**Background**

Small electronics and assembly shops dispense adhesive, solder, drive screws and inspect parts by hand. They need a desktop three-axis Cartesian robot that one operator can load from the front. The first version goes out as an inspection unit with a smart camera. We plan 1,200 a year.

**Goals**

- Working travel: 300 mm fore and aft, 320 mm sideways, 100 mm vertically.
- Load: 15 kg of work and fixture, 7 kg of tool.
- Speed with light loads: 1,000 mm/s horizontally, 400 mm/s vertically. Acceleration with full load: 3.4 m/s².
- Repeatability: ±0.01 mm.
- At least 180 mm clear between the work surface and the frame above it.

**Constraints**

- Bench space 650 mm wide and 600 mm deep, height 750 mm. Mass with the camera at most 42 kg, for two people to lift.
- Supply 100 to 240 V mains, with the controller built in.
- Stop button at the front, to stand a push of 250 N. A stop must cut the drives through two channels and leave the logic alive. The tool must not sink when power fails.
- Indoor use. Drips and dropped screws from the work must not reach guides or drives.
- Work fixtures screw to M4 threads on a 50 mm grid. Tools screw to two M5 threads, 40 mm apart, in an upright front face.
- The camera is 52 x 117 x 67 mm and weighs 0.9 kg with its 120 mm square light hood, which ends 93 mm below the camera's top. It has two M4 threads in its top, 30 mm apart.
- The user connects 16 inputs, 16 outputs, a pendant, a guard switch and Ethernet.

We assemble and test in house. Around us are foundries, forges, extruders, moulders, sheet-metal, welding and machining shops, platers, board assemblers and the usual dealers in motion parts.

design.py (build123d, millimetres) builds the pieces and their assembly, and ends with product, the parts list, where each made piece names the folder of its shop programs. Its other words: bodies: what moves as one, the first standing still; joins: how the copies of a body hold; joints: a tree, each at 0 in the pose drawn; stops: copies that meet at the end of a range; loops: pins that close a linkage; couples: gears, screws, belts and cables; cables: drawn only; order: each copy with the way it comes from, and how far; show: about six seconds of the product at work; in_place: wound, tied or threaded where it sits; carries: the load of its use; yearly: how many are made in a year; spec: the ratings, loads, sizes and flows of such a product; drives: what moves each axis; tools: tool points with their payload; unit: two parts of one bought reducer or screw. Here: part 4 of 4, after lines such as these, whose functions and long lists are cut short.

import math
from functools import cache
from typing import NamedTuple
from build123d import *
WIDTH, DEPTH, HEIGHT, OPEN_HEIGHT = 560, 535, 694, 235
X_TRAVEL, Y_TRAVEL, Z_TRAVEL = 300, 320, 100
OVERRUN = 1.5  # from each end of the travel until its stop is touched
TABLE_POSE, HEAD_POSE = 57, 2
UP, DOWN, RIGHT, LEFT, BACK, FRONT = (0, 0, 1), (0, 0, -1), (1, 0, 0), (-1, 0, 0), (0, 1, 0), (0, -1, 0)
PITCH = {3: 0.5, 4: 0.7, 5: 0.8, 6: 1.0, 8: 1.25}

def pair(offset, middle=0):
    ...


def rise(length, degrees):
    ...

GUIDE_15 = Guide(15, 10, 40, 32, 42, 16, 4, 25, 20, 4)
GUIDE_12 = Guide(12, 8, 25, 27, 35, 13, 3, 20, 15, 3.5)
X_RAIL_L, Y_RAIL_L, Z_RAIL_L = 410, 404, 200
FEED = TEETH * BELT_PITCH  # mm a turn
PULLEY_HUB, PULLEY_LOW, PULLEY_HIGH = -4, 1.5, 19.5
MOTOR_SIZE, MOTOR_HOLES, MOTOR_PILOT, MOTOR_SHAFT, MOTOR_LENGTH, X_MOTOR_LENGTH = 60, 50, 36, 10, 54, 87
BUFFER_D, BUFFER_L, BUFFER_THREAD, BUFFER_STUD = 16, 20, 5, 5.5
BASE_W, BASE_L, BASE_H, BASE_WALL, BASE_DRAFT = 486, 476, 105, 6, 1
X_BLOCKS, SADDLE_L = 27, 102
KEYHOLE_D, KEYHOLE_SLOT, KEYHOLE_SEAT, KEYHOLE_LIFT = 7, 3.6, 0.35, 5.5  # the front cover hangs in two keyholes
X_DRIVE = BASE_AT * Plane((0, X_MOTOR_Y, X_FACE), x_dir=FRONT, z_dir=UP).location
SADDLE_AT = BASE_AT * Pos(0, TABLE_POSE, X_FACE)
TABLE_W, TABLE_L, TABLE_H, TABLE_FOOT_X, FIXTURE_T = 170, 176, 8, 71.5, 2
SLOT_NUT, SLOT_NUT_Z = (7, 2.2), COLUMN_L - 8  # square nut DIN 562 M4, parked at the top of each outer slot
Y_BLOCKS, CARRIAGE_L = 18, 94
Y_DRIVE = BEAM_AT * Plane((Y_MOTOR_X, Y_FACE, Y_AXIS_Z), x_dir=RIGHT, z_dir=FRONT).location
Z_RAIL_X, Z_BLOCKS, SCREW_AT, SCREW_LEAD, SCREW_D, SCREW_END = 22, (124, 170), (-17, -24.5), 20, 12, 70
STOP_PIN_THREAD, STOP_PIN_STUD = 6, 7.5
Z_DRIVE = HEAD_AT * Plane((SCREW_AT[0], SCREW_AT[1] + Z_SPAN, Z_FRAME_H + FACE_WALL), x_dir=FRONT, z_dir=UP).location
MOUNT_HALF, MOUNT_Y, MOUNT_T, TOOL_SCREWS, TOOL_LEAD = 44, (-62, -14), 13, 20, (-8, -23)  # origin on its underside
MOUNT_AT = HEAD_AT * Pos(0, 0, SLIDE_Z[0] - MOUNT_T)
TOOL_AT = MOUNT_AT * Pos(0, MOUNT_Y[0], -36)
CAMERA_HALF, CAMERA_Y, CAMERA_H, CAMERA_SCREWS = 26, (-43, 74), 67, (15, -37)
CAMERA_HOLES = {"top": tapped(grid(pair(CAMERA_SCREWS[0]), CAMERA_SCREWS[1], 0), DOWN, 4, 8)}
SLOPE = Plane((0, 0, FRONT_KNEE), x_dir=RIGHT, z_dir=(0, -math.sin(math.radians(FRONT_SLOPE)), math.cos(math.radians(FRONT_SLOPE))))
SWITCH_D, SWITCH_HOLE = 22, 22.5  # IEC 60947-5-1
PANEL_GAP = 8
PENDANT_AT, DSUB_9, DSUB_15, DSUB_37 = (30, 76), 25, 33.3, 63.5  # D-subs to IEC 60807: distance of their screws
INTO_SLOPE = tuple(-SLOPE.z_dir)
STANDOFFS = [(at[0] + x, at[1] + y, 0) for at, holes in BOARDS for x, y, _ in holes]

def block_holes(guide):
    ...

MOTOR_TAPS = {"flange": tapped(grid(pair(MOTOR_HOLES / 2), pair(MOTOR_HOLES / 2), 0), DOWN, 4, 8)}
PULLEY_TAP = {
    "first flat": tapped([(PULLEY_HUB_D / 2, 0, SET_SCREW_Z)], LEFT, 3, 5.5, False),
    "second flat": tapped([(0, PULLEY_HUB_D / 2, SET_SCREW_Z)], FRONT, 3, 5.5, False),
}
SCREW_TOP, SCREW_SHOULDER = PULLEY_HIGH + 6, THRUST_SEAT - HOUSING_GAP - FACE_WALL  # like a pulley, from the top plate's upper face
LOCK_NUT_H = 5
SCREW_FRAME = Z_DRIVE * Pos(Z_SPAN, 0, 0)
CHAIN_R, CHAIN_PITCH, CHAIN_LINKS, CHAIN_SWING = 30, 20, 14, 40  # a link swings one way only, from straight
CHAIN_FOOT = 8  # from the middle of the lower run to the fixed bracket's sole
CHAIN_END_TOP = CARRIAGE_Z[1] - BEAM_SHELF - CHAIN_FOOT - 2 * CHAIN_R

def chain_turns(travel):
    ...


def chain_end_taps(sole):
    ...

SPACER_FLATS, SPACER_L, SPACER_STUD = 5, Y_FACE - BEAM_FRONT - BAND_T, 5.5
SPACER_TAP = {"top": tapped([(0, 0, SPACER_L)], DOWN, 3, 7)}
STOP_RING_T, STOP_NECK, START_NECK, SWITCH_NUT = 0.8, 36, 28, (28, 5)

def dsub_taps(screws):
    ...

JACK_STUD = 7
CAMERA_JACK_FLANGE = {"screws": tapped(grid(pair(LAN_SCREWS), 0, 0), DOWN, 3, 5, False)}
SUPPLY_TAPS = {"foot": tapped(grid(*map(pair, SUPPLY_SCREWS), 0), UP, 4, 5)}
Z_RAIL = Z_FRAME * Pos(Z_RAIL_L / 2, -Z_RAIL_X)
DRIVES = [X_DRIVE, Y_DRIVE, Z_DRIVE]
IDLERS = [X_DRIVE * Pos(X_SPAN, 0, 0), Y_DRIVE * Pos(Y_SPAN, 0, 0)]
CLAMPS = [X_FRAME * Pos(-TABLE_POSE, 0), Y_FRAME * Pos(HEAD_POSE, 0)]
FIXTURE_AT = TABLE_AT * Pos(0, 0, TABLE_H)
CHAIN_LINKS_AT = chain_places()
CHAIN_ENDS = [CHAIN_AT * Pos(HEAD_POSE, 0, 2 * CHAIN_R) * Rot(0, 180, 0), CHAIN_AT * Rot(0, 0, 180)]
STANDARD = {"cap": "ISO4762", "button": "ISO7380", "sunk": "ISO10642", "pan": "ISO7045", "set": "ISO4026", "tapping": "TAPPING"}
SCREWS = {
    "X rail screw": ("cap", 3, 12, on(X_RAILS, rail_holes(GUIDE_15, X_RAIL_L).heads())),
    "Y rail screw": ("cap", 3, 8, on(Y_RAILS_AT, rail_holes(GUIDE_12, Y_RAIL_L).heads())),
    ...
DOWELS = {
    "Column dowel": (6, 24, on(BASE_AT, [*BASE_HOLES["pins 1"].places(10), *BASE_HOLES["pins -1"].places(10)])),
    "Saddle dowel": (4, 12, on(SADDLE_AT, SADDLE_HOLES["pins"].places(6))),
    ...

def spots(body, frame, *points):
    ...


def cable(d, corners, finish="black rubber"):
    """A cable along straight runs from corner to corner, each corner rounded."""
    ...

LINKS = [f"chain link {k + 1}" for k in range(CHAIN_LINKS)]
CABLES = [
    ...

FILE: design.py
    cable(3, spots("slide", TOOL_AT, (CAMERA_HALF, -26, -9), (CAMERA_HALF + 2, -24, -14), (CAMERA_HALF + 2, -2, -34), (CAMERA_HALF + 4, 2, -CAMERA_H)), "#a01c1c plastic"),
]


# ---------------------------------------------------------------- product
def copies(name, first=1, last=None):
    """The names of a fastener's copies, or of a run of any piece's."""
    last = last or len({**SCREWS, **DOWELS}[name][-1])
    return [f"{name}-{k}" for k in range(first, last + 1)]


def one(*names):
    return [name if name[-1].isdigit() else f"{name}-1" for name in names]


def made(name, material, finish):
    return {name: {"folder": name.lower().replace(" ", "_"), "material": material, "finish": finish}}


def bought(name, what, finish, material, grams, threads=()):
    return {name: {"bought": what, "finish": finish, "material": material, "grams": grams, **({"threads": list(threads)} if threads else {})}}


def female(table):
    return [{"male": False, "d": h.d, "pitch": PITCH[h.d], "from": list(p), "to": list(Vector(p) + Vector(h.along) * h.depth)} for h in table.values() for p in h.at]


def along_z(male, d, pitch, start, end):
    return [{"male": male, "d": d, "pitch": pitch, "from": [0, 0, start], "to": [0, 0, end]}]


def put(names, way, travel, **more):
    return {"put": names, "from": [round(v, 4) for v in way], "travel": travel, **more}


def group(name, *steps):
    return {"group": name, "steps": list(steps)}


def first(*names):
    return {"put": one(*names)}


def hinge(name, body, frame):
    return {"name": name, "type": "hinge", "on": body, "moves": name, "at": list(frame.position), "axis": list(Plane(frame).z_dir)}


def link_joint(k):
    turn = chain_turns(0)[k]
    return {"name": LINKS[k], "type": "hinge", "on": ["frame", *LINKS][k], "moves": LINKS[k], "at": list(CHAIN_LINKS_AT[k].position), "axis": FRONT, "range": [-turn, CHAIN_SWING - turn], "limp": True}


def head_run(start, end, seconds):
    step = 10 if end > start else -10
    rolled = lambda y: {link: round(now - drawn, 3) for link, now, drawn in zip(LINKS, chain_turns(y), chain_turns(0))}
    return [{"move": {"Y": y, **rolled(y)}, "seconds": round(seconds * step / (end - start), 3), "steady": True} for y in range(start + step, end + step, step)]


def motor_steps(k, *parts):
    """A motor with its pulley, built aside."""
    drive = Plane(DRIVES[k - 1])
    set_screws = [put([f"Pulley screw-{n}"], way, 12) for n, way in ((2 * k - 1, drive.x_dir), (2 * k, drive.y_dir))]
    return group(f"motor {k}", first(*parts), put([f"Pulley-{k}"], drive.z_dir, 30), *set_screws)


def idler_steps(k, up, side):
    """Idler, bearings and clip on the pin."""
    rings = lambda n: [f"Idler inner ring-{n}", f"Idler outer ring-{n}"]
    wheel = group(f"idler {k}", first(f"Idler-{k}"), put(rings(2 * k - 1), [-v for v in up], 12), put([f"Idler sleeve-{k}"], up, 18), put(rings(2 * k), up, 12))
    return [wheel, put([f"@idler {k}"], up, 25), put([f"Idler clip-{k}"], side, 12)]


ANODISED, BRIGHT, WHITE, BLACK, STEEL = "#d8d0c4 anodised aluminium", "aluminium", "#f2f2f0 paint", "black plastic", "steel"
PROFILE, PLATE, SHEET = "aluminium 6063-T6", "aluminium 6061-T6", "steel DC01"
MOTOR, X_MOTOR = (f"five-phase stepper motor 60 x {length}, {torque} N m, 1.4 A, shaft 10 for 300 N side load" for length, torque in ((MOTOR_LENGTH, 1.1), (X_MOTOR_LENGTH, 1.66)))
BRAKE_MOTOR = f"{MOTOR}, with 24 V 0.8 N m brake"
BALL_SCREW, CAMERA = "ball screw 12 x 20 with flanged nut", "smart camera with light hood 24 V 12 W"
STOP, START = "emergency stop switch 22 mm, 2 NC, 24 V 3 A", "push button switch 22 mm, 24 V 1 A"
SUPPLY, FILTER = "enclosed power supply 100-240 V to 24 V 200 W", "mains filter 250 V 6 A"
CHAIN = "cable chain 10 x 22, R30, pitch 20, with opening bars, pivoting die-cast end brackets and strain relief combs"
OUT_OF_SLOPE = tuple(SLOPE.z_dir)
HEAD_SCREWS = ("Y clamp screw", "Z frame screw", "Z rail screw", "Z jack screw", "Top plate screw", "Housing screw", "Post screw", "Head cover screw", "Rear cover screw")
SLIDE_SCREWS = ("Z block screw", "Nut screw", "Nut bracket screw", "Mount screw", "Mount side screw", "Lead clamp screw", "Slide dowel", "Tool screw", "Camera screw", "Bracket plug")
TABLE_SCREWS = ("X block screw", "X clamp screw", "Table screw", "Fixture screw", "Saddle dowel", "Fixture dowel")
UNDER_BLOCKS = [c for c, at in zip(copies("X rail screw"), SCREWS["X rail screw"][-1]) if abs(at.position.Y - SADDLE_AT.position.Y) < SADDLE_L / 2 + 3]
UNDER_CARRIAGE = [c for c, at in zip(copies("Y rail screw"), SCREWS["Y rail screw"][-1]) if abs(at.position.X - HEAD_POSE) < CARRIAGE_L / 2 + 3]
ON_CARRIAGE = [*one("Carriage", "Chain bracket", "Notch tie", "Chain end", "Chain grip", "Flag-2", "Flag screw-2"), *copies("Y block", 1, 4), *[c for name in ("Y block screw", "Chain bracket screw", "Chain end screw", "Carriage dowel") for c in copies(name)]]
PAN_STUDS = [*copies("Standoff", 1, len(STANDOFFS)), *copies("Earth stud", 1, 2), *copies("Unit stud", 1, 4)]
PLATED = ("X cover screw", "End cover screw", "Y jack screw", "Head cover screw", "Rear cover screw", "Mount side screw", "Bracket plug", "Fixture screw", "Slot screw")
X_RANGE, Y_RANGE, Z_RANGE = (pair(travel / 2 + OVERRUN, middle) for travel, middle in ((X_TRAVEL, -TABLE_POSE), (Y_TRAVEL, -HEAD_POSE), (Z_TRAVEL, Z_TRAVEL / 2)))
DEGREES = 360 / FEED  # of a motor, for each millimetre of belt

product = {
    "name": "Desktop gantry robot 300 x 320 x 100",
    "yearly": 1200,
    "pieces": {
        **made("Base", "aluminium A356", WHITE),
        **made("Bottom pan", SHEET, "zinc steel"),
        **made("Rear panel", SHEET, "zinc steel"),
        **made("Cover bracket", SHEET, "zinc steel"),
        **made("Front cover", "ABS V0", "#1b2c4e plastic"),
        **made("Overlay", "PET", "clear"),
        **made("Key pad", "silicone", "white plastic"),
        **made("X cover", SHEET, WHITE),
        **made("Saddle", PROFILE, BRIGHT),

        **made("Table", PROFILE, BRIGHT),
        **made("Fixture plate", "aluminium 5052-H32", "#1c1d1f anodised aluminium"),
        **made("Column", PROFILE, ANODISED),
        **made("Column cap", SHEET, "zinc steel"),
        **made("Beam", PROFILE, ANODISED),
        **made("Band", PROFILE, ANODISED),
        **made("Stop block", PROFILE, BRIGHT),
        **made("End cover", PROFILE, ANODISED),
        **made("Carriage", PROFILE, "#1c1d1f anodised aluminium"),
        **made("Chain bracket", SHEET, "zinc steel"),
        **made("Tension block", PLATE, BRIGHT),
        **made("Idler pin", "steel C45", STEEL),
        **made("Belt clamp", PROFILE, BRIGHT),
        **made("Flag", SHEET, "zinc steel"),
        **made("Z frame", PROFILE, BRIGHT),
        **made("Top plate", PLATE, BRIGHT),
        **made("Bearing housing", PLATE, BRIGHT),
        **made("Z slide", PLATE, BRIGHT),
        **made("Nut bracket", PLATE, BRIGHT),
        **made("Tool mount", PLATE, BRIGHT),
        **made("Head cover", "ABS", "#f4f4f2 plastic"),
        **made("Rear cover", "ABS", "#f4f4f2 plastic"),
        **made("Cover post", PLATE, BRIGHT),
        **made("Tool bracket", PROFILE, "#26262a anodised aluminium"),
        **made("Driver board", "FR4", "green plastic"),
        **made("Main board", "FR4", "green plastic"),
        **made("IO board", "FR4", "green plastic"),
        **made("Panel board", "FR4", "green plastic"),
        **bought("X rail", f"miniature linear guide rail 15 x {X_RAIL_L}", STEEL, "steel", 420),
        **bought("Y rail", f"miniature linear guide rail 12 x {Y_RAIL_L}", STEEL, "steel", 260),
        **bought("Z rail", f"miniature linear guide rail 15 x {Z_RAIL_L}", STEEL, "steel", 205),
        **bought("X block", "miniature linear guide block 15, preloaded", STEEL, "steel", 60, female(block_holes(GUIDE_15))),
        **bought("Y block", "miniature linear guide block 12, preloaded", STEEL, "steel", 35, female(block_holes(GUIDE_12))),
        **bought("Z block", "miniature linear guide block 15, preloaded", STEEL, "steel", 60, female(block_holes(GUIDE_15))),
        **bought("X motor", X_MOTOR, "blackened steel", "steel", 1000, female(MOTOR_TAPS)),
        **bought("X rotor", X_MOTOR, STEEL, "steel", 300),
        **bought("Motor", MOTOR, "blackened steel", "steel", 640, female(MOTOR_TAPS)),
        **bought("Rotor", MOTOR, STEEL, "steel", 160),
        **bought("Z motor", BRAKE_MOTOR, "blackened steel", "steel", 640, female(MOTOR_TAPS)),
        **bought("Z rotor", BRAKE_MOTOR, STEEL, "steel", 160),
        **bought("Z brake", BRAKE_MOTOR, "blackened steel", "steel", 300),
        **bought("Pulley", "timing pulley HTD 3M, 20 teeth, for 15 belt, bore 10", BRIGHT, "aluminium", 12, female(PULLEY_TAP)),
        **bought("Screw pulley", "timing pulley HTD 3M, 20 teeth, for 15 belt, one flange, bore 8 with keyway", BRIGHT, "aluminium", 12),
        **bought("Idler", "toothed idler pulley HTD 3M, 20 teeth, for 15 belt", BRIGHT, "aluminium", 8),
        **bought("X belt", "timing belt HTD 3M 840 x 15, glass cord", "black rubber", "rubber", 26),
        **bought("Y belt", "timing belt HTD 3M 981 x 15, glass cord", "black rubber", "rubber", 30),
        **bought("Z belt", "timing belt HTD 3M 186 x 15, glass cord", "black rubber", "rubber", 6),
        "Idler inner ring": {"bought": "BEARING 685"},
        "Idler outer ring": {"bought": "BEARING 685"},
        "Idler clip": {"bought": "DIN6799 4"},
        **bought("Idler sleeve", "spacer sleeve 5.1 x 7 x 8", STEEL, "steel", 1),
        **bought("Thrust inner ring", "angular contact ball bearing 708 (8 x 22 x 7)", STEEL, "steel", 4),
        **bought("Thrust outer ring", "angular contact ball bearing 708 (8 x 22 x 7)", STEEL, "steel", 8),
        **bought("Ball screw", BALL_SCREW, STEEL, "steel", 160, along_z(True, 8, 1, PULLEY_HIGH - 1.5, SCREW_TOP)),
        **bought("Ball nut", BALL_SCREW, STEEL, "steel", 165),
        **bought("Shim", "shim ring DIN 988 8 x 12 x 1", STEEL, "steel", 0.5),
        **bought("Key", "parallel key DIN 6885 2 x 2 x 10", STEEL, "steel", 0.3),
        **bought("Lock nut", "self-locking bearing nut M8 x 1", STEEL, "steel", 4, along_z(False, 8, 1, 0, LOCK_NUT_H)),
        **bought("Buffer", "urethane buffer 16 x 20, 90 Shore A, 400 N/mm over 5.5, steel cap and foot, M5 stud", "#c8a23c plastic", "steel", 12, along_z(True, BUFFER_THREAD, PITCH[BUFFER_THREAD], 0, -BUFFER_STUD)),
        **bought("Stop pin", "stop pin 12 x 20, steel core 9 in a urethane sleeve, M6 stud", "#c8a23c plastic", "steel", 13, along_z(True, STOP_PIN_THREAD, PITCH[STOP_PIN_THREAD], 0, -STOP_PIN_STUD)),
        **bought("Band spacer", f"hexagon standoff M3 x {SPACER_L}, male and female", STEEL, "steel", 4, [*along_z(True, 3, PITCH[3], 0, -SPACER_STUD), *female(SPACER_TAP)]),
        **bought("Home sensor", "slotted photo sensor 5 V, 5 mm slot", "#d9d9d6 plastic", "PC", 3),
        **bought("Cable chain", CHAIN, BLACK, "PA6", 3),
        **bought("Chain end", CHAIN, "zinc steel", "zinc", 30, female(chain_end_taps(CHAIN_END_TOP))),
        **bought("Chain foot", CHAIN, "zinc steel", "zinc", 22, female(chain_end_taps(CHAIN_FOOT))),
        **bought("Chain grip", CHAIN, "black rubber", "rubber", 1),
        **bought("Lead clamp", "screw-on snap-in cable clamp for 5 mm", BLACK, "PA6", 1),
        **bought("Notch tie", "cable tie 2.5 x 100", BLACK, "PA6", 0.2),
        **bought("Frame tie", "cable tie 2.5 x 120", BLACK, "PA6", 0.3),
        **bought("Camera", CAMERA, "#2b2b2e paint", "aluminium", 560, female(CAMERA_HOLES)),
        **bought("Camera guard", CAMERA, "chrome", "aluminium", 5),
        **bought("Light hood", CAMERA, "#2b2b2e plastic", "ABS", 320),
        **bought("Stop switch", STOP, BLACK, "PA6", 22, along_z(True, SWITCH_D, 1, -1, -14)),
        **bought("Stop knob", STOP, "#e0281e plastic", "PA6", 8),
        **bought("Stop ring", "yellow legend ring 45 for 22 mm switches", "#f0e020 plastic", "PC", 1),
        **bought("Start switch", START, BLACK, "PA6", 14, along_z(True, SWITCH_D, 1, -1, -12)),
        **bought("Start button", START, "white plastic", "PC", 1),
        **bought("Switch nut", "ring nut M22 x 1", BLACK, "PA6", 2, along_z(False, SWITCH_D, 1, 0, SWITCH_NUT[1])),
        **bought("Pendant socket", "D-sub socket, 15 pins, with M3 inserts", STEEL, "steel", 10, female(dsub_taps(DSUB_15))),
        **bought("IO socket", "D-sub socket, 37 pins, with M3 inserts", STEEL, "steel", 20, female(dsub_taps(DSUB_37))),
        **bought("Guard socket", "D-sub socket, 9 pins, with M3 inserts", STEEL, "steel", 7, female(dsub_taps(DSUB_9))),
        **bought("Socket post", "D-sub jack post M3", STEEL, "steel", 1, along_z(True, 3, PITCH[3], 0, -JACK_STUD)),
        **bought("LAN jack", "RJ45 panel jack with magnetics, shielded", STEEL, "PBT-GF30", 8),
        **bought("Camera jack", "RJ45 panel jack, shielded, with M3 inserts", STEEL, "PBT-GF30", 8, female(CAMERA_JACK_FLANGE)),
        **bought("Mains inlet", "IEC C14 inlet 250 V 6 A with mains switch and 3.15 A fuse", BLACK, "PA6", 35),
        **bought("Mains filter", FILTER, STEEL, "steel", 100),
        **bought("Filter terminals", FILTER, BLACK, "PA6", 10),
        **bought("Power supply", SUPPLY, BRIGHT, "aluminium", 740, female(SUPPLY_TAPS)),
        **bought("Supply terminals", SUPPLY, BLACK, "PA6", 20),
        **bought("Motor relay", "power relay with forcibly guided contacts, coil 24 V 2 W, 2 contacts of 20 A and a mirror contact", BLACK, "PBT-GF30", 90),
        **bought("Fan", "fan 60 x 15, 24 V 2 W", BLACK, "PBT-GF30", 45),
        **bought("Harness bush", "split rubber cable grommet for a 22 hole", "black rubber", "rubber", 1),
        **bought("Lead bush", "split rubber cable grommet for a 12 hole", "black rubber", "rubber", 0.7),
        **bought("Earth tag", "ring terminal M4", "brass", "brass", 1),
        **bought("Earth washer", "toothed lock washer DIN 6798 A4.3", STEEL, "steel", 0.1),
        **bought("Panel spacer", "threaded spacer M3 x 8", "brass", "brass", 1, along_z(False, 3, PITCH[3], 0, PANEL_GAP)),
        **bought("Foot", "rubber foot 30 x 22 with steel washer", "black rubber", "rubber", 20),
        **bought("Slot nut", "square nut DIN 562 M4", STEEL, "steel", 0.6, along_z(False, 4, PITCH[4], 0, SLOT_NUT[1])),
        "Foot nut": {"bought": "CLINCH M6"},
        "Bracket nut": {"bought": "CLINCH M4"},
        "Rear panel nut": {"bought": "CLINCH M3"},
        "Unit stud": {"bought": "STUD M4x8"},
        "Nut": {"bought": "ISO4032 M4"},
        "Lock washer": {"bought": "ISO7089 M4"},
        "Standoff": {"bought": "STANDOFF M3x8"},
        "Earth stud": {"bought": "STUD M4x12"},
        "Earth nut": {"bought": "ISO4032 M4"},
        "Tool washer": {"bought": "ISO7089 M5", "finish": "blackened steel"},
        **{name: {"bought": f"ISO2338 {d}x{length}"} for name, (d, length, _) in DOWELS.items()},
        **{name: {"bought": f"{STANDARD[kind]} {'M' * (kind != 'tapping')}{d}x{length}", **({"finish": "zinc steel"} if name in PLATED else {})} for name, (kind, d, length, _) in SCREWS.items()},
    },
    "bodies": {
        "frame": one("Base"),
        "table": [*one("Saddle", "Table", "Fixture plate", "Belt clamp", "Flag", "Flag screw"), *copies("X block", 1, 4), *copies("Buffer", 1, 4), *[c for name in TABLE_SCREWS for c in copies(name)]],
        "head": [
            *ON_CARRIAGE, *one("Belt clamp-2", "Z frame", "Frame tie", "Z rail", "Top plate", "Bearing housing", "Z motor", "Z brake", "Z belt", "Head cover", "Rear cover", "Cover post", "Home sensor-3"),
            *copies("Lead bush", 2, 3), *copies("Thrust outer ring", 1, 2), *copies("Stop pin", 1, 2), *copies("Sensor screw", 5), *copies("Motor screw", 9), *[c for name in HEAD_SCREWS for c in copies(name)],
        ],
        "slide": [
            *one("Z slide", "Nut bracket", "Ball nut", "Tool mount", "Lead bush-4", "Lead clamp", "Flag-3", "Flag screw-3", "Tool bracket", "Camera", "Camera guard", "Light hood"),
            *copies("Z block", 1, 2), *copies("Tool washer", 1, 2), *[c for name in SLIDE_SCREWS for c in copies(name)],
        ],
        "X motor": one("X rotor", "Pulley-1", *copies("Pulley screw", 1, 2)),
        "Y motor": one("Rotor", "Pulley-2", *copies("Pulley screw", 3, 4)),
        "Z motor": one("Z rotor", "Pulley-3", *copies("Pulley screw", 5, 6)),
        "X idler": ["Idler-1", *copies("Idler outer ring", 1, 2)],
        "Y idler": ["Idler-2", *copies("Idler outer ring", 3, 4)],
        "Z screw": [*one("Ball screw", "Shim", "Key", "Screw pulley", "Lock nut"), *copies("Thrust inner ring", 1, 2)],
        **{link: [copy] for link, copy in zip(LINKS, copies("Cable chain", 1, CHAIN_LINKS))},
    },
    "joins": [
        *[[c, "Bottom pan-1", "press"] for c in (*copies("Foot nut", 1, 4), *PAN_STUDS)],
        *[[f"Bracket nut-{k}", f"Cover bracket-{k}", "press"] for k in (1, 2)],
        *[[c, "Rear panel-1", "press"] for c in copies("Rear panel nut", 1, 6)],
        # Dowels are m6 in H7, and are drawn at their nominal size
        *[[c, host, "press"] for name, host in (("Column dowel", "Base-1"), ("Saddle dowel", "Saddle-1"), ("Fixture dowel", "Table-1"), ("Carriage dowel", "Carriage-1"), ("Slide dowel", "Z slide-1")) for c in copies(name)],
        *[[f"Beam dowel-{k}", f"Column-{k}", "press"] for k in (1, 2)],
        *[[f"Idler pin-{k}", f"Tension block-{k}", "press"] for k in (1, 2)],
        *[[f"Idler outer ring-{k}", f"Idler-{(k + 1) // 2}", "press"] for k in (1, 2, 3, 4)],
        ["Harness bush-1", "Base-1", "press"],
        *[[f"Lead bush-{k}", host, "press"] for k, host in enumerate(one("Base", "Z frame", "Z frame", "Tool mount"), 1)],
        ["Notch tie-1", "Chain bracket-1", "tie"],
        ["Frame tie-1", "Z frame-1", "tie"],
        ["Overlay-1", "Front cover-1", "glue"],
    ],
    "joints": [
        {"name": "X", "type": "slide", "on": "frame", "moves": "table", "at": list(SADDLE_AT.position), "axis": BACK, "range": X_RANGE},
        {"name": "Y", "type": "slide", "on": "frame", "moves": "head", "at": list(CLAMPS[1].position), "axis": RIGHT, "range": Y_RANGE},
        # With this camera the whole stroke is free over the fixture plate. For work or a taller tool the controller's soft limit stops Z sooner.
        {"name": "Z", "type": "slide", "on": "head", "moves": "slide", "at": list(Z_RAIL.position), "axis": DOWN, "range": Z_RANGE},
        hinge("X motor", "frame", X_DRIVE),
        hinge("Y motor", "frame", Y_DRIVE),
        hinge("X idler", "frame", IDLERS[0]),
        hinge("Y idler", "frame", IDLERS[1]),
        hinge("Z screw", "head", SCREW_FRAME),
        hinge("Z motor", "head", Z_DRIVE),
        *[link_joint(k) for k in range(CHAIN_LINKS)],
    ],
    "loops": [{"between": [LINKS[-1], "head"], "at": list(CHAIN_ENDS[0].position), "axis": FRONT}],
    # Coasting at 1000 mm/s with full load, the table (8.3 J) squeezes two buffers by 4.5 with 1.8 kN each, the head (5.7 J) one by 5.3 with 2.1 kN.
    "stops": [
        {"joint": "X", "at": X_RANGE[0], "between": ["Buffer-1", "Base-1"]},
        {"joint": "X", "at": X_RANGE[1], "between": ["Buffer-3", "Base-1"]},
        {"joint": "Y", "at": Y_RANGE[0], "between": ["Carriage-1", "Buffer-5"]},
        {"joint": "Y", "at": Y_RANGE[1], "between": ["Carriage-1", "Buffer-6"]},
        {"joint": "Z", "at": Z_RANGE[0], "between": ["Nut bracket-1", "Stop pin-1"]},
        {"joint": "Z", "at": Z_RANGE[1], "between": ["Nut bracket-1", "Stop pin-2"]},
    ],
    "couples": [
        {"follows": "X motor", "drive": "X", "ratio": -DEGREES, "between": ["Pulley-1", "Belt clamp-1"], "belt": "X belt-1"},
        {"follows": "X idler", "drive": "X motor", "between": ["Idler-1", "Pulley-1"], "belt": "X belt-1"},
        {"follows": "Y motor", "drive": "Y", "ratio": DEGREES, "between": ["Pulley-2", "Belt clamp-2"], "belt": "Y belt-1"},
        {"follows": "Y idler", "drive": "Y motor", "between": ["Idler-2", "Pulley-2"], "belt": "Y belt-1"},
        {"follows": "Z screw", "drive": "Z", "ratio": 360 / SCREW_LEAD, "between": ["Ball screw-1", "Ball nut-1"], "unit": True},
        {"follows": "Z motor", "drive": "Z screw", "between": ["Pulley-3", "Screw pulley-1"], "belt": "Z belt-1"},
    ],
    # The X motor gives 1.66 N m at rest and 1.1 up to about 500 rpm, the others 1.1 and 0.72; top speed is for light loads.
    # X, Y: a pulley of 9.55 radius; full load at 3.4 m/s2 asks 72 and 52 N. Z: a lead of 20, at 90 %; full load asks 125 N, and its weight 0.25 N m of the brake.
    "drives": [
        {"joint": "X", "by": ["X motor-1", "X rotor-1"], "rated": 115, "peak": 170, "speed": 1000},
        {"joint": "Y", "by": ["Motor-1", "Rotor-1"], "rated": 75, "peak": 115, "speed": 1000},
        {"joint": "Z", "by": ["Z motor-1", "Z rotor-1"], "rated": 200, "peak": 310, "speed": 400, "brake": True},
    ],
    "tools": [
        {"on": "Tool mount-1", "at": list((MOUNT_AT * Pos(0, MOUNT_Y[0], MOUNT_T / 2)).position), "payload_kg": 7},
        {"on": "Fixture plate-1", "at": list((FIXTURE_AT * Pos(0, 0, FIXTURE_T)).position), "payload_kg": 15},
    ],
    "cables": CABLES,
    "order": [
        first("Base"),
        # X axis
        *[group(f"guide {k}", first(f"X rail-{k}"), put(copies("X block", 2 * k - 1, 2 * k), FRONT, 320)) for k in (1, 2)],
        put(["@guide 1"], UP, 40),
        put(["@guide 2"], UP, 40),
        put([c for c in copies("X rail screw") if c not in UNDER_BLOCKS], UP, 20),
        put(UNDER_BLOCKS, UP, 20, aside={c: [0, -X_TRAVEL / 2, 0] for c in copies("X block", 1, 4)}),
        motor_steps(1, "X motor", "X rotor"),
        put(["@motor 1"], DOWN, 130),
        put(copies("Motor screw", 1, 4), UP, 20),
        group("tensioner 1", first("Tension block-1"), put(["Idler pin-1"], UP, 20)),
        put(["@tensioner 1"], DOWN, 130),
        put(copies("Lock washer", 1, 2), DOWN, 10),
        put(copies("Lock screw", 1, 2), DOWN, 30),
        put(one("X jack screw"), FRONT, 35),
        *idler_steps(1, UP, BACK),
        {"put": one("X belt"), "in_place": "wound"},
        put(["Home sensor-1"], UP, 35),
        put(copies("Sensor screw", 1, 2), UP, 20),
        put(["Lead bush-1", "Earth washer-3"], DOWN, 15),
        put(["Earth tag-3"], DOWN, 15),
        put(one("Earth screw"), DOWN, 15),
        group(
            "saddle",
            first("Saddle"), put(one("Belt clamp"), DOWN, 20), put(copies("X clamp screw"), UP, 20), put(copies("Saddle dowel"), UP, 15), put(one("Flag"), FRONT, 10), put(one("Flag screw"), FRONT, 20),
            put(copies("Buffer", 1, 2), FRONT, 10), put(copies("Buffer", 3, 4), BACK, 10),
        ),
        put(["@saddle"], UP, 40),
        put(copies("X block screw"), UP, 20),
        # columns and beam
        put(copies("Column dowel", 1, 2), RIGHT, 15),
        put([*copies("Column dowel", 3, 4), "Harness bush-1"], LEFT, 15),
        *[
            step for k, way in ((1, RIGHT), (2, LEFT)) for step in (
                group(f"column {k}", first(f"Column-{k}"), put([f"Column cap-{k}"], DOWN, 10), put(copies("Column cap screw", 4 * k - 3, 4 * k), DOWN, 10), put([f"Beam dowel-{k}"], UP, 15)),
                put([f"@column {k}"], way, 25),
                put(copies("Slot nut", 2 * k - 1, 2 * k), UP, 20),
                put(copies("Slot screw", 2 * k - 1, 2 * k), way, 10),
                put(copies("Column bolt", 4 * k - 3, 4 * k), way, 50),
            )
        ],
        put(one("Beam"), UP, 20),
        put([*copies("Front beam bolt"), *copies("Rear beam bolt")], UP, 130),
        # The blocks never leave their rails. The upper rail is screwed against its ledge; the lower one follows it, screw by screw, as the carriage is run along.
        *[group(f"guide {k + 2}", first(f"Y rail-{k}"), put(copies("Y block", 2 * k - 1, 2 * k), RIGHT, 260)) for k in (1, 2)],
        group(
            "carriage",
            first("Carriage"), put(["@guide 3"], BACK, 20), put(["@guide 4"], RIGHT, 260), put(copies("Y block screw"), FRONT, 35),
            put(copies("Carriage dowel"), FRONT, 15), put(["Flag-2"], LEFT, 10), put(["Flag screw-2"], LEFT, 20), put(one("Chain bracket"), UP, 10), put(copies("Chain bracket screw"), UP, 10),
            put(one("Chain end", "Chain grip"), DOWN, 30), put(copies("Chain end screw"), UP, 10), {"put": one("Notch tie"), "in_place": "tied"},
        ),
        put(["@carriage"], RIGHT, 490),
        put([c for c in copies("Y rail screw") if c not in UNDER_CARRIAGE], FRONT, 40),
        put(UNDER_CARRIAGE, FRONT, 40, aside={c: [Y_TRAVEL / 2, 0, 0] for c in ON_CARRIAGE}),
        # The chain, with its cables in it, is fed in from the beam's open end and snapped on to the carriage's bracket.
        {"put": one("Chain foot", "Chain grip-2"), "path": [[0, 0, 5], [280, 0, 0]]},
        *[{"put": [link], "in_place": "threaded"} for link in copies("Cable chain", 1, CHAIN_LINKS)],
        put(copies("Chain foot screw"), DOWN, 30),
        motor_steps(2, "Motor", "Rotor"),
        put(["@motor 2"], LEFT, 90),
        put(copies("Motor screw", 5, 8), FRONT, 40),
        group("tensioner 2", first("Tension block-2"), put(["Idler pin-2"], FRONT, 20)),
        {"put": ["@tensioner 2"], "path": [[0, 30, 0], [70, 0, 0]]},
        put(copies("Lock washer", 3, 4), BACK, 45),
        put(copies("Lock screw", 3, 4), BACK, 70),
        *idler_steps(2, FRONT, LEFT),
        # Belt and clamp are laid loosely into the carriage before it goes in, and the belt is only now lifted on to its pulleys
        {"put": one("Y belt"), "in_place": "wound"},
        {"put": ["Belt clamp-2"], "path": [[70, 0, 0], [0, -40, 0]]},
        put(copies("Y clamp screw"), FRONT, 30),
        *[group(f"stop {k}", first(f"Stop block-{k}"), put([f"Buffer-{k + 4}"], way, 10)) for k, way in ((1, RIGHT), (2, LEFT))],
        put(["@stop 1"], FRONT, 40),
        put(["@stop 2"], FRONT, 40),
        put(copies("Stop block screw"), FRONT, 40),
        {"put": ["Home sensor-2"], "path": [[0, -3, 0], [0, 0, 3], [0, -35, 0]]},
        put(copies("Sensor screw", 3, 4), FRONT, 40),
        put(copies("Band spacer", 1, 4), FRONT, 35),
        {"put": one("Band"), "path": [[0, -1, 0], [560, 0, 0]]},
        put(copies("Band screw"), FRONT, 40),
        put(["End cover-1"], RIGHT, 25),
        put(["End cover-2"], LEFT, 25),
        put([*copies("End cover screw", 1, 4), "Y jack screw-1"], RIGHT, 40),
        put(copies("End cover screw", 5), LEFT, 20),
        # head
        group("Z frame", first("Z frame"), put(copies("Lead bush", 2, 3), BACK, 10)),
        put(["@Z frame"], FRONT, 20),
        put(copies("Z frame screw"), FRONT, 20),
        {"put": one("Frame tie"), "in_place": "tied"},
        put([*one("Z rail", "Home sensor-3"), *copies("Stop pin", 1, 2)], FRONT, 20),
        put([*copies("Z rail screw"), *copies("Sensor screw", 5)], FRONT, 20),
        put(copies("Z block", 1, 2), DOWN, 200),
        group(
            "slide",
            first("Z slide"), put(one("Slide dowel"), DOWN, 15), put(one("Tool mount"), DOWN, 15), put(["Lead bush-4"], UP, 10), put(copies("Mount screw"), DOWN, 25), put(["Mount side screw-1"], LEFT, 10), put(["Mount side screw-2"], RIGHT, 10),
            put(one("Nut bracket"), UP, 10), put(copies("Nut bracket screw"), UP, 25), put(["Flag-3"], UP, 10), put(["Flag screw-3"], UP, 25), put(one("Lead clamp"), FRONT, 10), put(one("Lead clamp screw"), FRONT, 20),
        ),
        put(["@slide"], FRONT, 40),
        put(copies("Z block screw"), FRONT, 25),
        put(one("Ball screw", "Ball nut"), UP, 190),
        put(copies("Nut screw"), UP, 25),
        put(one("Bearing housing"), UP, 55),
        put(one("Thrust inner ring-1", "Thrust outer ring-1"), UP, 55),
        put(one("Thrust inner ring-2", "Thrust outer ring-2"), UP, 55),
        put(one("Top plate"), UP, 40),
        put([*copies("Top plate screw"), *copies("Housing screw")], UP, 20),
        put(one("Shim"), UP, 40),
        put(one("Key"), FRONT, 10),
        put(one("Screw pulley"), UP, 35),
        put(one("Lock nut"), UP, 10),
        motor_steps(3, "Z motor", "Z rotor", "Z brake"),
        {"put": ["@motor 3"], "path": [[0, 0, -28], [0, 90, 0]]},
        put(copies("Motor screw", 9), UP, 20),
        {"put": one("Z belt"), "in_place": "wound"},
        put(one("Z jack screw"), FRONT, 12),
        put(one("Cover post"), BACK, 70),
        put(one("Post screw"), FRONT, 20),
        # front cover
        group(
            "front",
            first("Front cover"), put(one("Stop ring"), OUT_OF_SLOPE, 10), put(one("Stop switch", "Stop knob"), OUT_OF_SLOPE, 45), put(one("Start switch", "Start button"), OUT_OF_SLOPE, 35),
            put(copies("Switch nut", 1, 2), INTO_SLOPE, 40), put(copies("Panel spacer", 1, 4), INTO_SLOPE, 20), put(copies("Panel screw"), OUT_OF_SLOPE, 10), put(one("Key pad"), INTO_SLOPE, 15), put(one("Panel board"), INTO_SLOPE, 20),
            put(copies("Panel board screw"), INTO_SLOPE, 10), put(one("Overlay"), OUT_OF_SLOPE, 10),
            put(one("Pendant socket", "LAN jack"), BACK, 60), put(copies("Socket post", 1, 2), FRONT, 15), put(copies("LAN screw"), BACK, 15), put(copies("Boss screw"), BACK, 20),
        ),
        # electrics on the pan
        group(
            "rear",
            first("Rear panel"), put(copies("Rear panel nut", 1, 4), UP, 5), put([*copies("Rear panel nut", 5, 6), *one("Fan", "IO socket", "Guard socket", "Camera jack")], FRONT, 25), put(one("Mains inlet"), BACK, 35),
            put([*copies("Fan screw"), *copies("Inlet screw"), *copies("Camera jack screw"), *copies("Socket post", 3, 6)], BACK, 25), put(copies("Nut", 5, 8), FRONT, 10),
        ),
        group(
            "pan",
            first("Bottom pan"), put(copies("Foot nut", 1, 4), UP, 10), put(PAN_STUDS, DOWN, 15),
            put(copies("Earth washer", 1, 2), UP, 15), put(copies("Earth tag", 1, 2), UP, 15), put(["Earth tag-4"], UP, 15), put(copies("Earth nut", 1, 2), UP, 15),
            put([*copies("Driver board", 1, 3), *one("Main board", "IO board", "Power supply", "Supply terminals", "Mains filter", "Filter terminals", "Motor relay")], UP, 20), put([*copies("Board screw"), *copies("Nut", 1, 4)], UP, 15),
            put(["@rear"], UP, 20), put([*copies("Supply screw"), *copies("Rear panel screw"), *copies("Foot", 1, 4)], DOWN, 15), put(copies("Foot screw"), DOWN, 30),
        ),
        put(["@pan"], DOWN, 95),
        put(copies("Pan screw"), DOWN, 15),
        put(copies("Rear wall screw"), BACK, 12),
        *[step for k, way in ((1, LEFT), (2, RIGHT)) for step in (group(f"bracket {k}", first(f"Cover bracket-{k}"), put([f"Bracket nut-{k}"], way, 10)), put([f"@bracket {k}"], FRONT, 25))],
        put(copies("Tab screw"), FRONT, 12),
        put(copies("Nut", 9, 10), BACK, 10),
        {"put": ["@front"], "path": [[0, rise(KEYHOLE_LIFT, BASE_DRAFT), KEYHOLE_LIFT], [0, -60, 0]]},
        put(["Side screw-1"], LEFT, 12),
        put(["Side screw-2"], RIGHT, 12),
        # covers, table and tool
        put(one("X cover"), UP, 30),
        put(copies("X cover screw"), UP, 12),
        group("table", first("Table"), put(copies("Fixture dowel"), UP, 12)),
        put(["@table"], UP, 15),
        put(copies("Table screw"), UP, 15),
        put(one("Fixture plate"), UP, 10),
        put(copies("Fixture screw"), UP, 12),
        {"put": one("Rear cover"), "path": [[0, 20, 0], [0, 0, 4], [0, 40, 0]]},
        put(copies("Rear cover screw"), BACK, 12),
        put(one("Head cover"), FRONT, 90),
        put(copies("Head cover screw", 1, 3), LEFT, 12),
        put(copies("Head cover screw", 4), RIGHT, 12),
        group("tool", first("Camera", "Camera guard", "Light hood"), put(one("Tool bracket"), UP, 10), put(copies("Camera screw"), UP, 20), put(one("Bracket plug"), RIGHT, 10)),
        put(["@tool"], FRONT, 120),
        put(copies("Tool washer", 1, 2), FRONT, 10),
        put(copies("Tool screw"), FRONT, 25),
    ],
    "show": [
        {"move": {"X": X_RANGE[0] + 7}, "seconds": 1},
        {"move": {"X": -60}, "seconds": 0.6},
        *head_run(0, -80, 0.4),
        {"move": {"Z": 55}, "seconds": 0.6},
        *head_run(-80, 90, 0.85),
        {"move": {"X": 40}, "seconds": 0.5},
        *head_run(90, -80, 0.85),
        {"move": {"Z": 0}, "seconds": 0.6},
        *head_run(-80, 0, 0.4),
        {"move": {"X": 0}, "seconds": 0.4},
    ],
    "carries": [{"on": ["Fixture plate-1"], "newtons": 150}, {"on": ["Tool mount-1"], "newtons": 70}],
    "spec": {"size": [WIDTH, DEPTH, HEIGHT], "grams": 37400, "volts": 230, "watts": 200, "loads": [{"on": "Stop knob-1", "newtons": 250, "way": INTO_SLOPE}]},
}
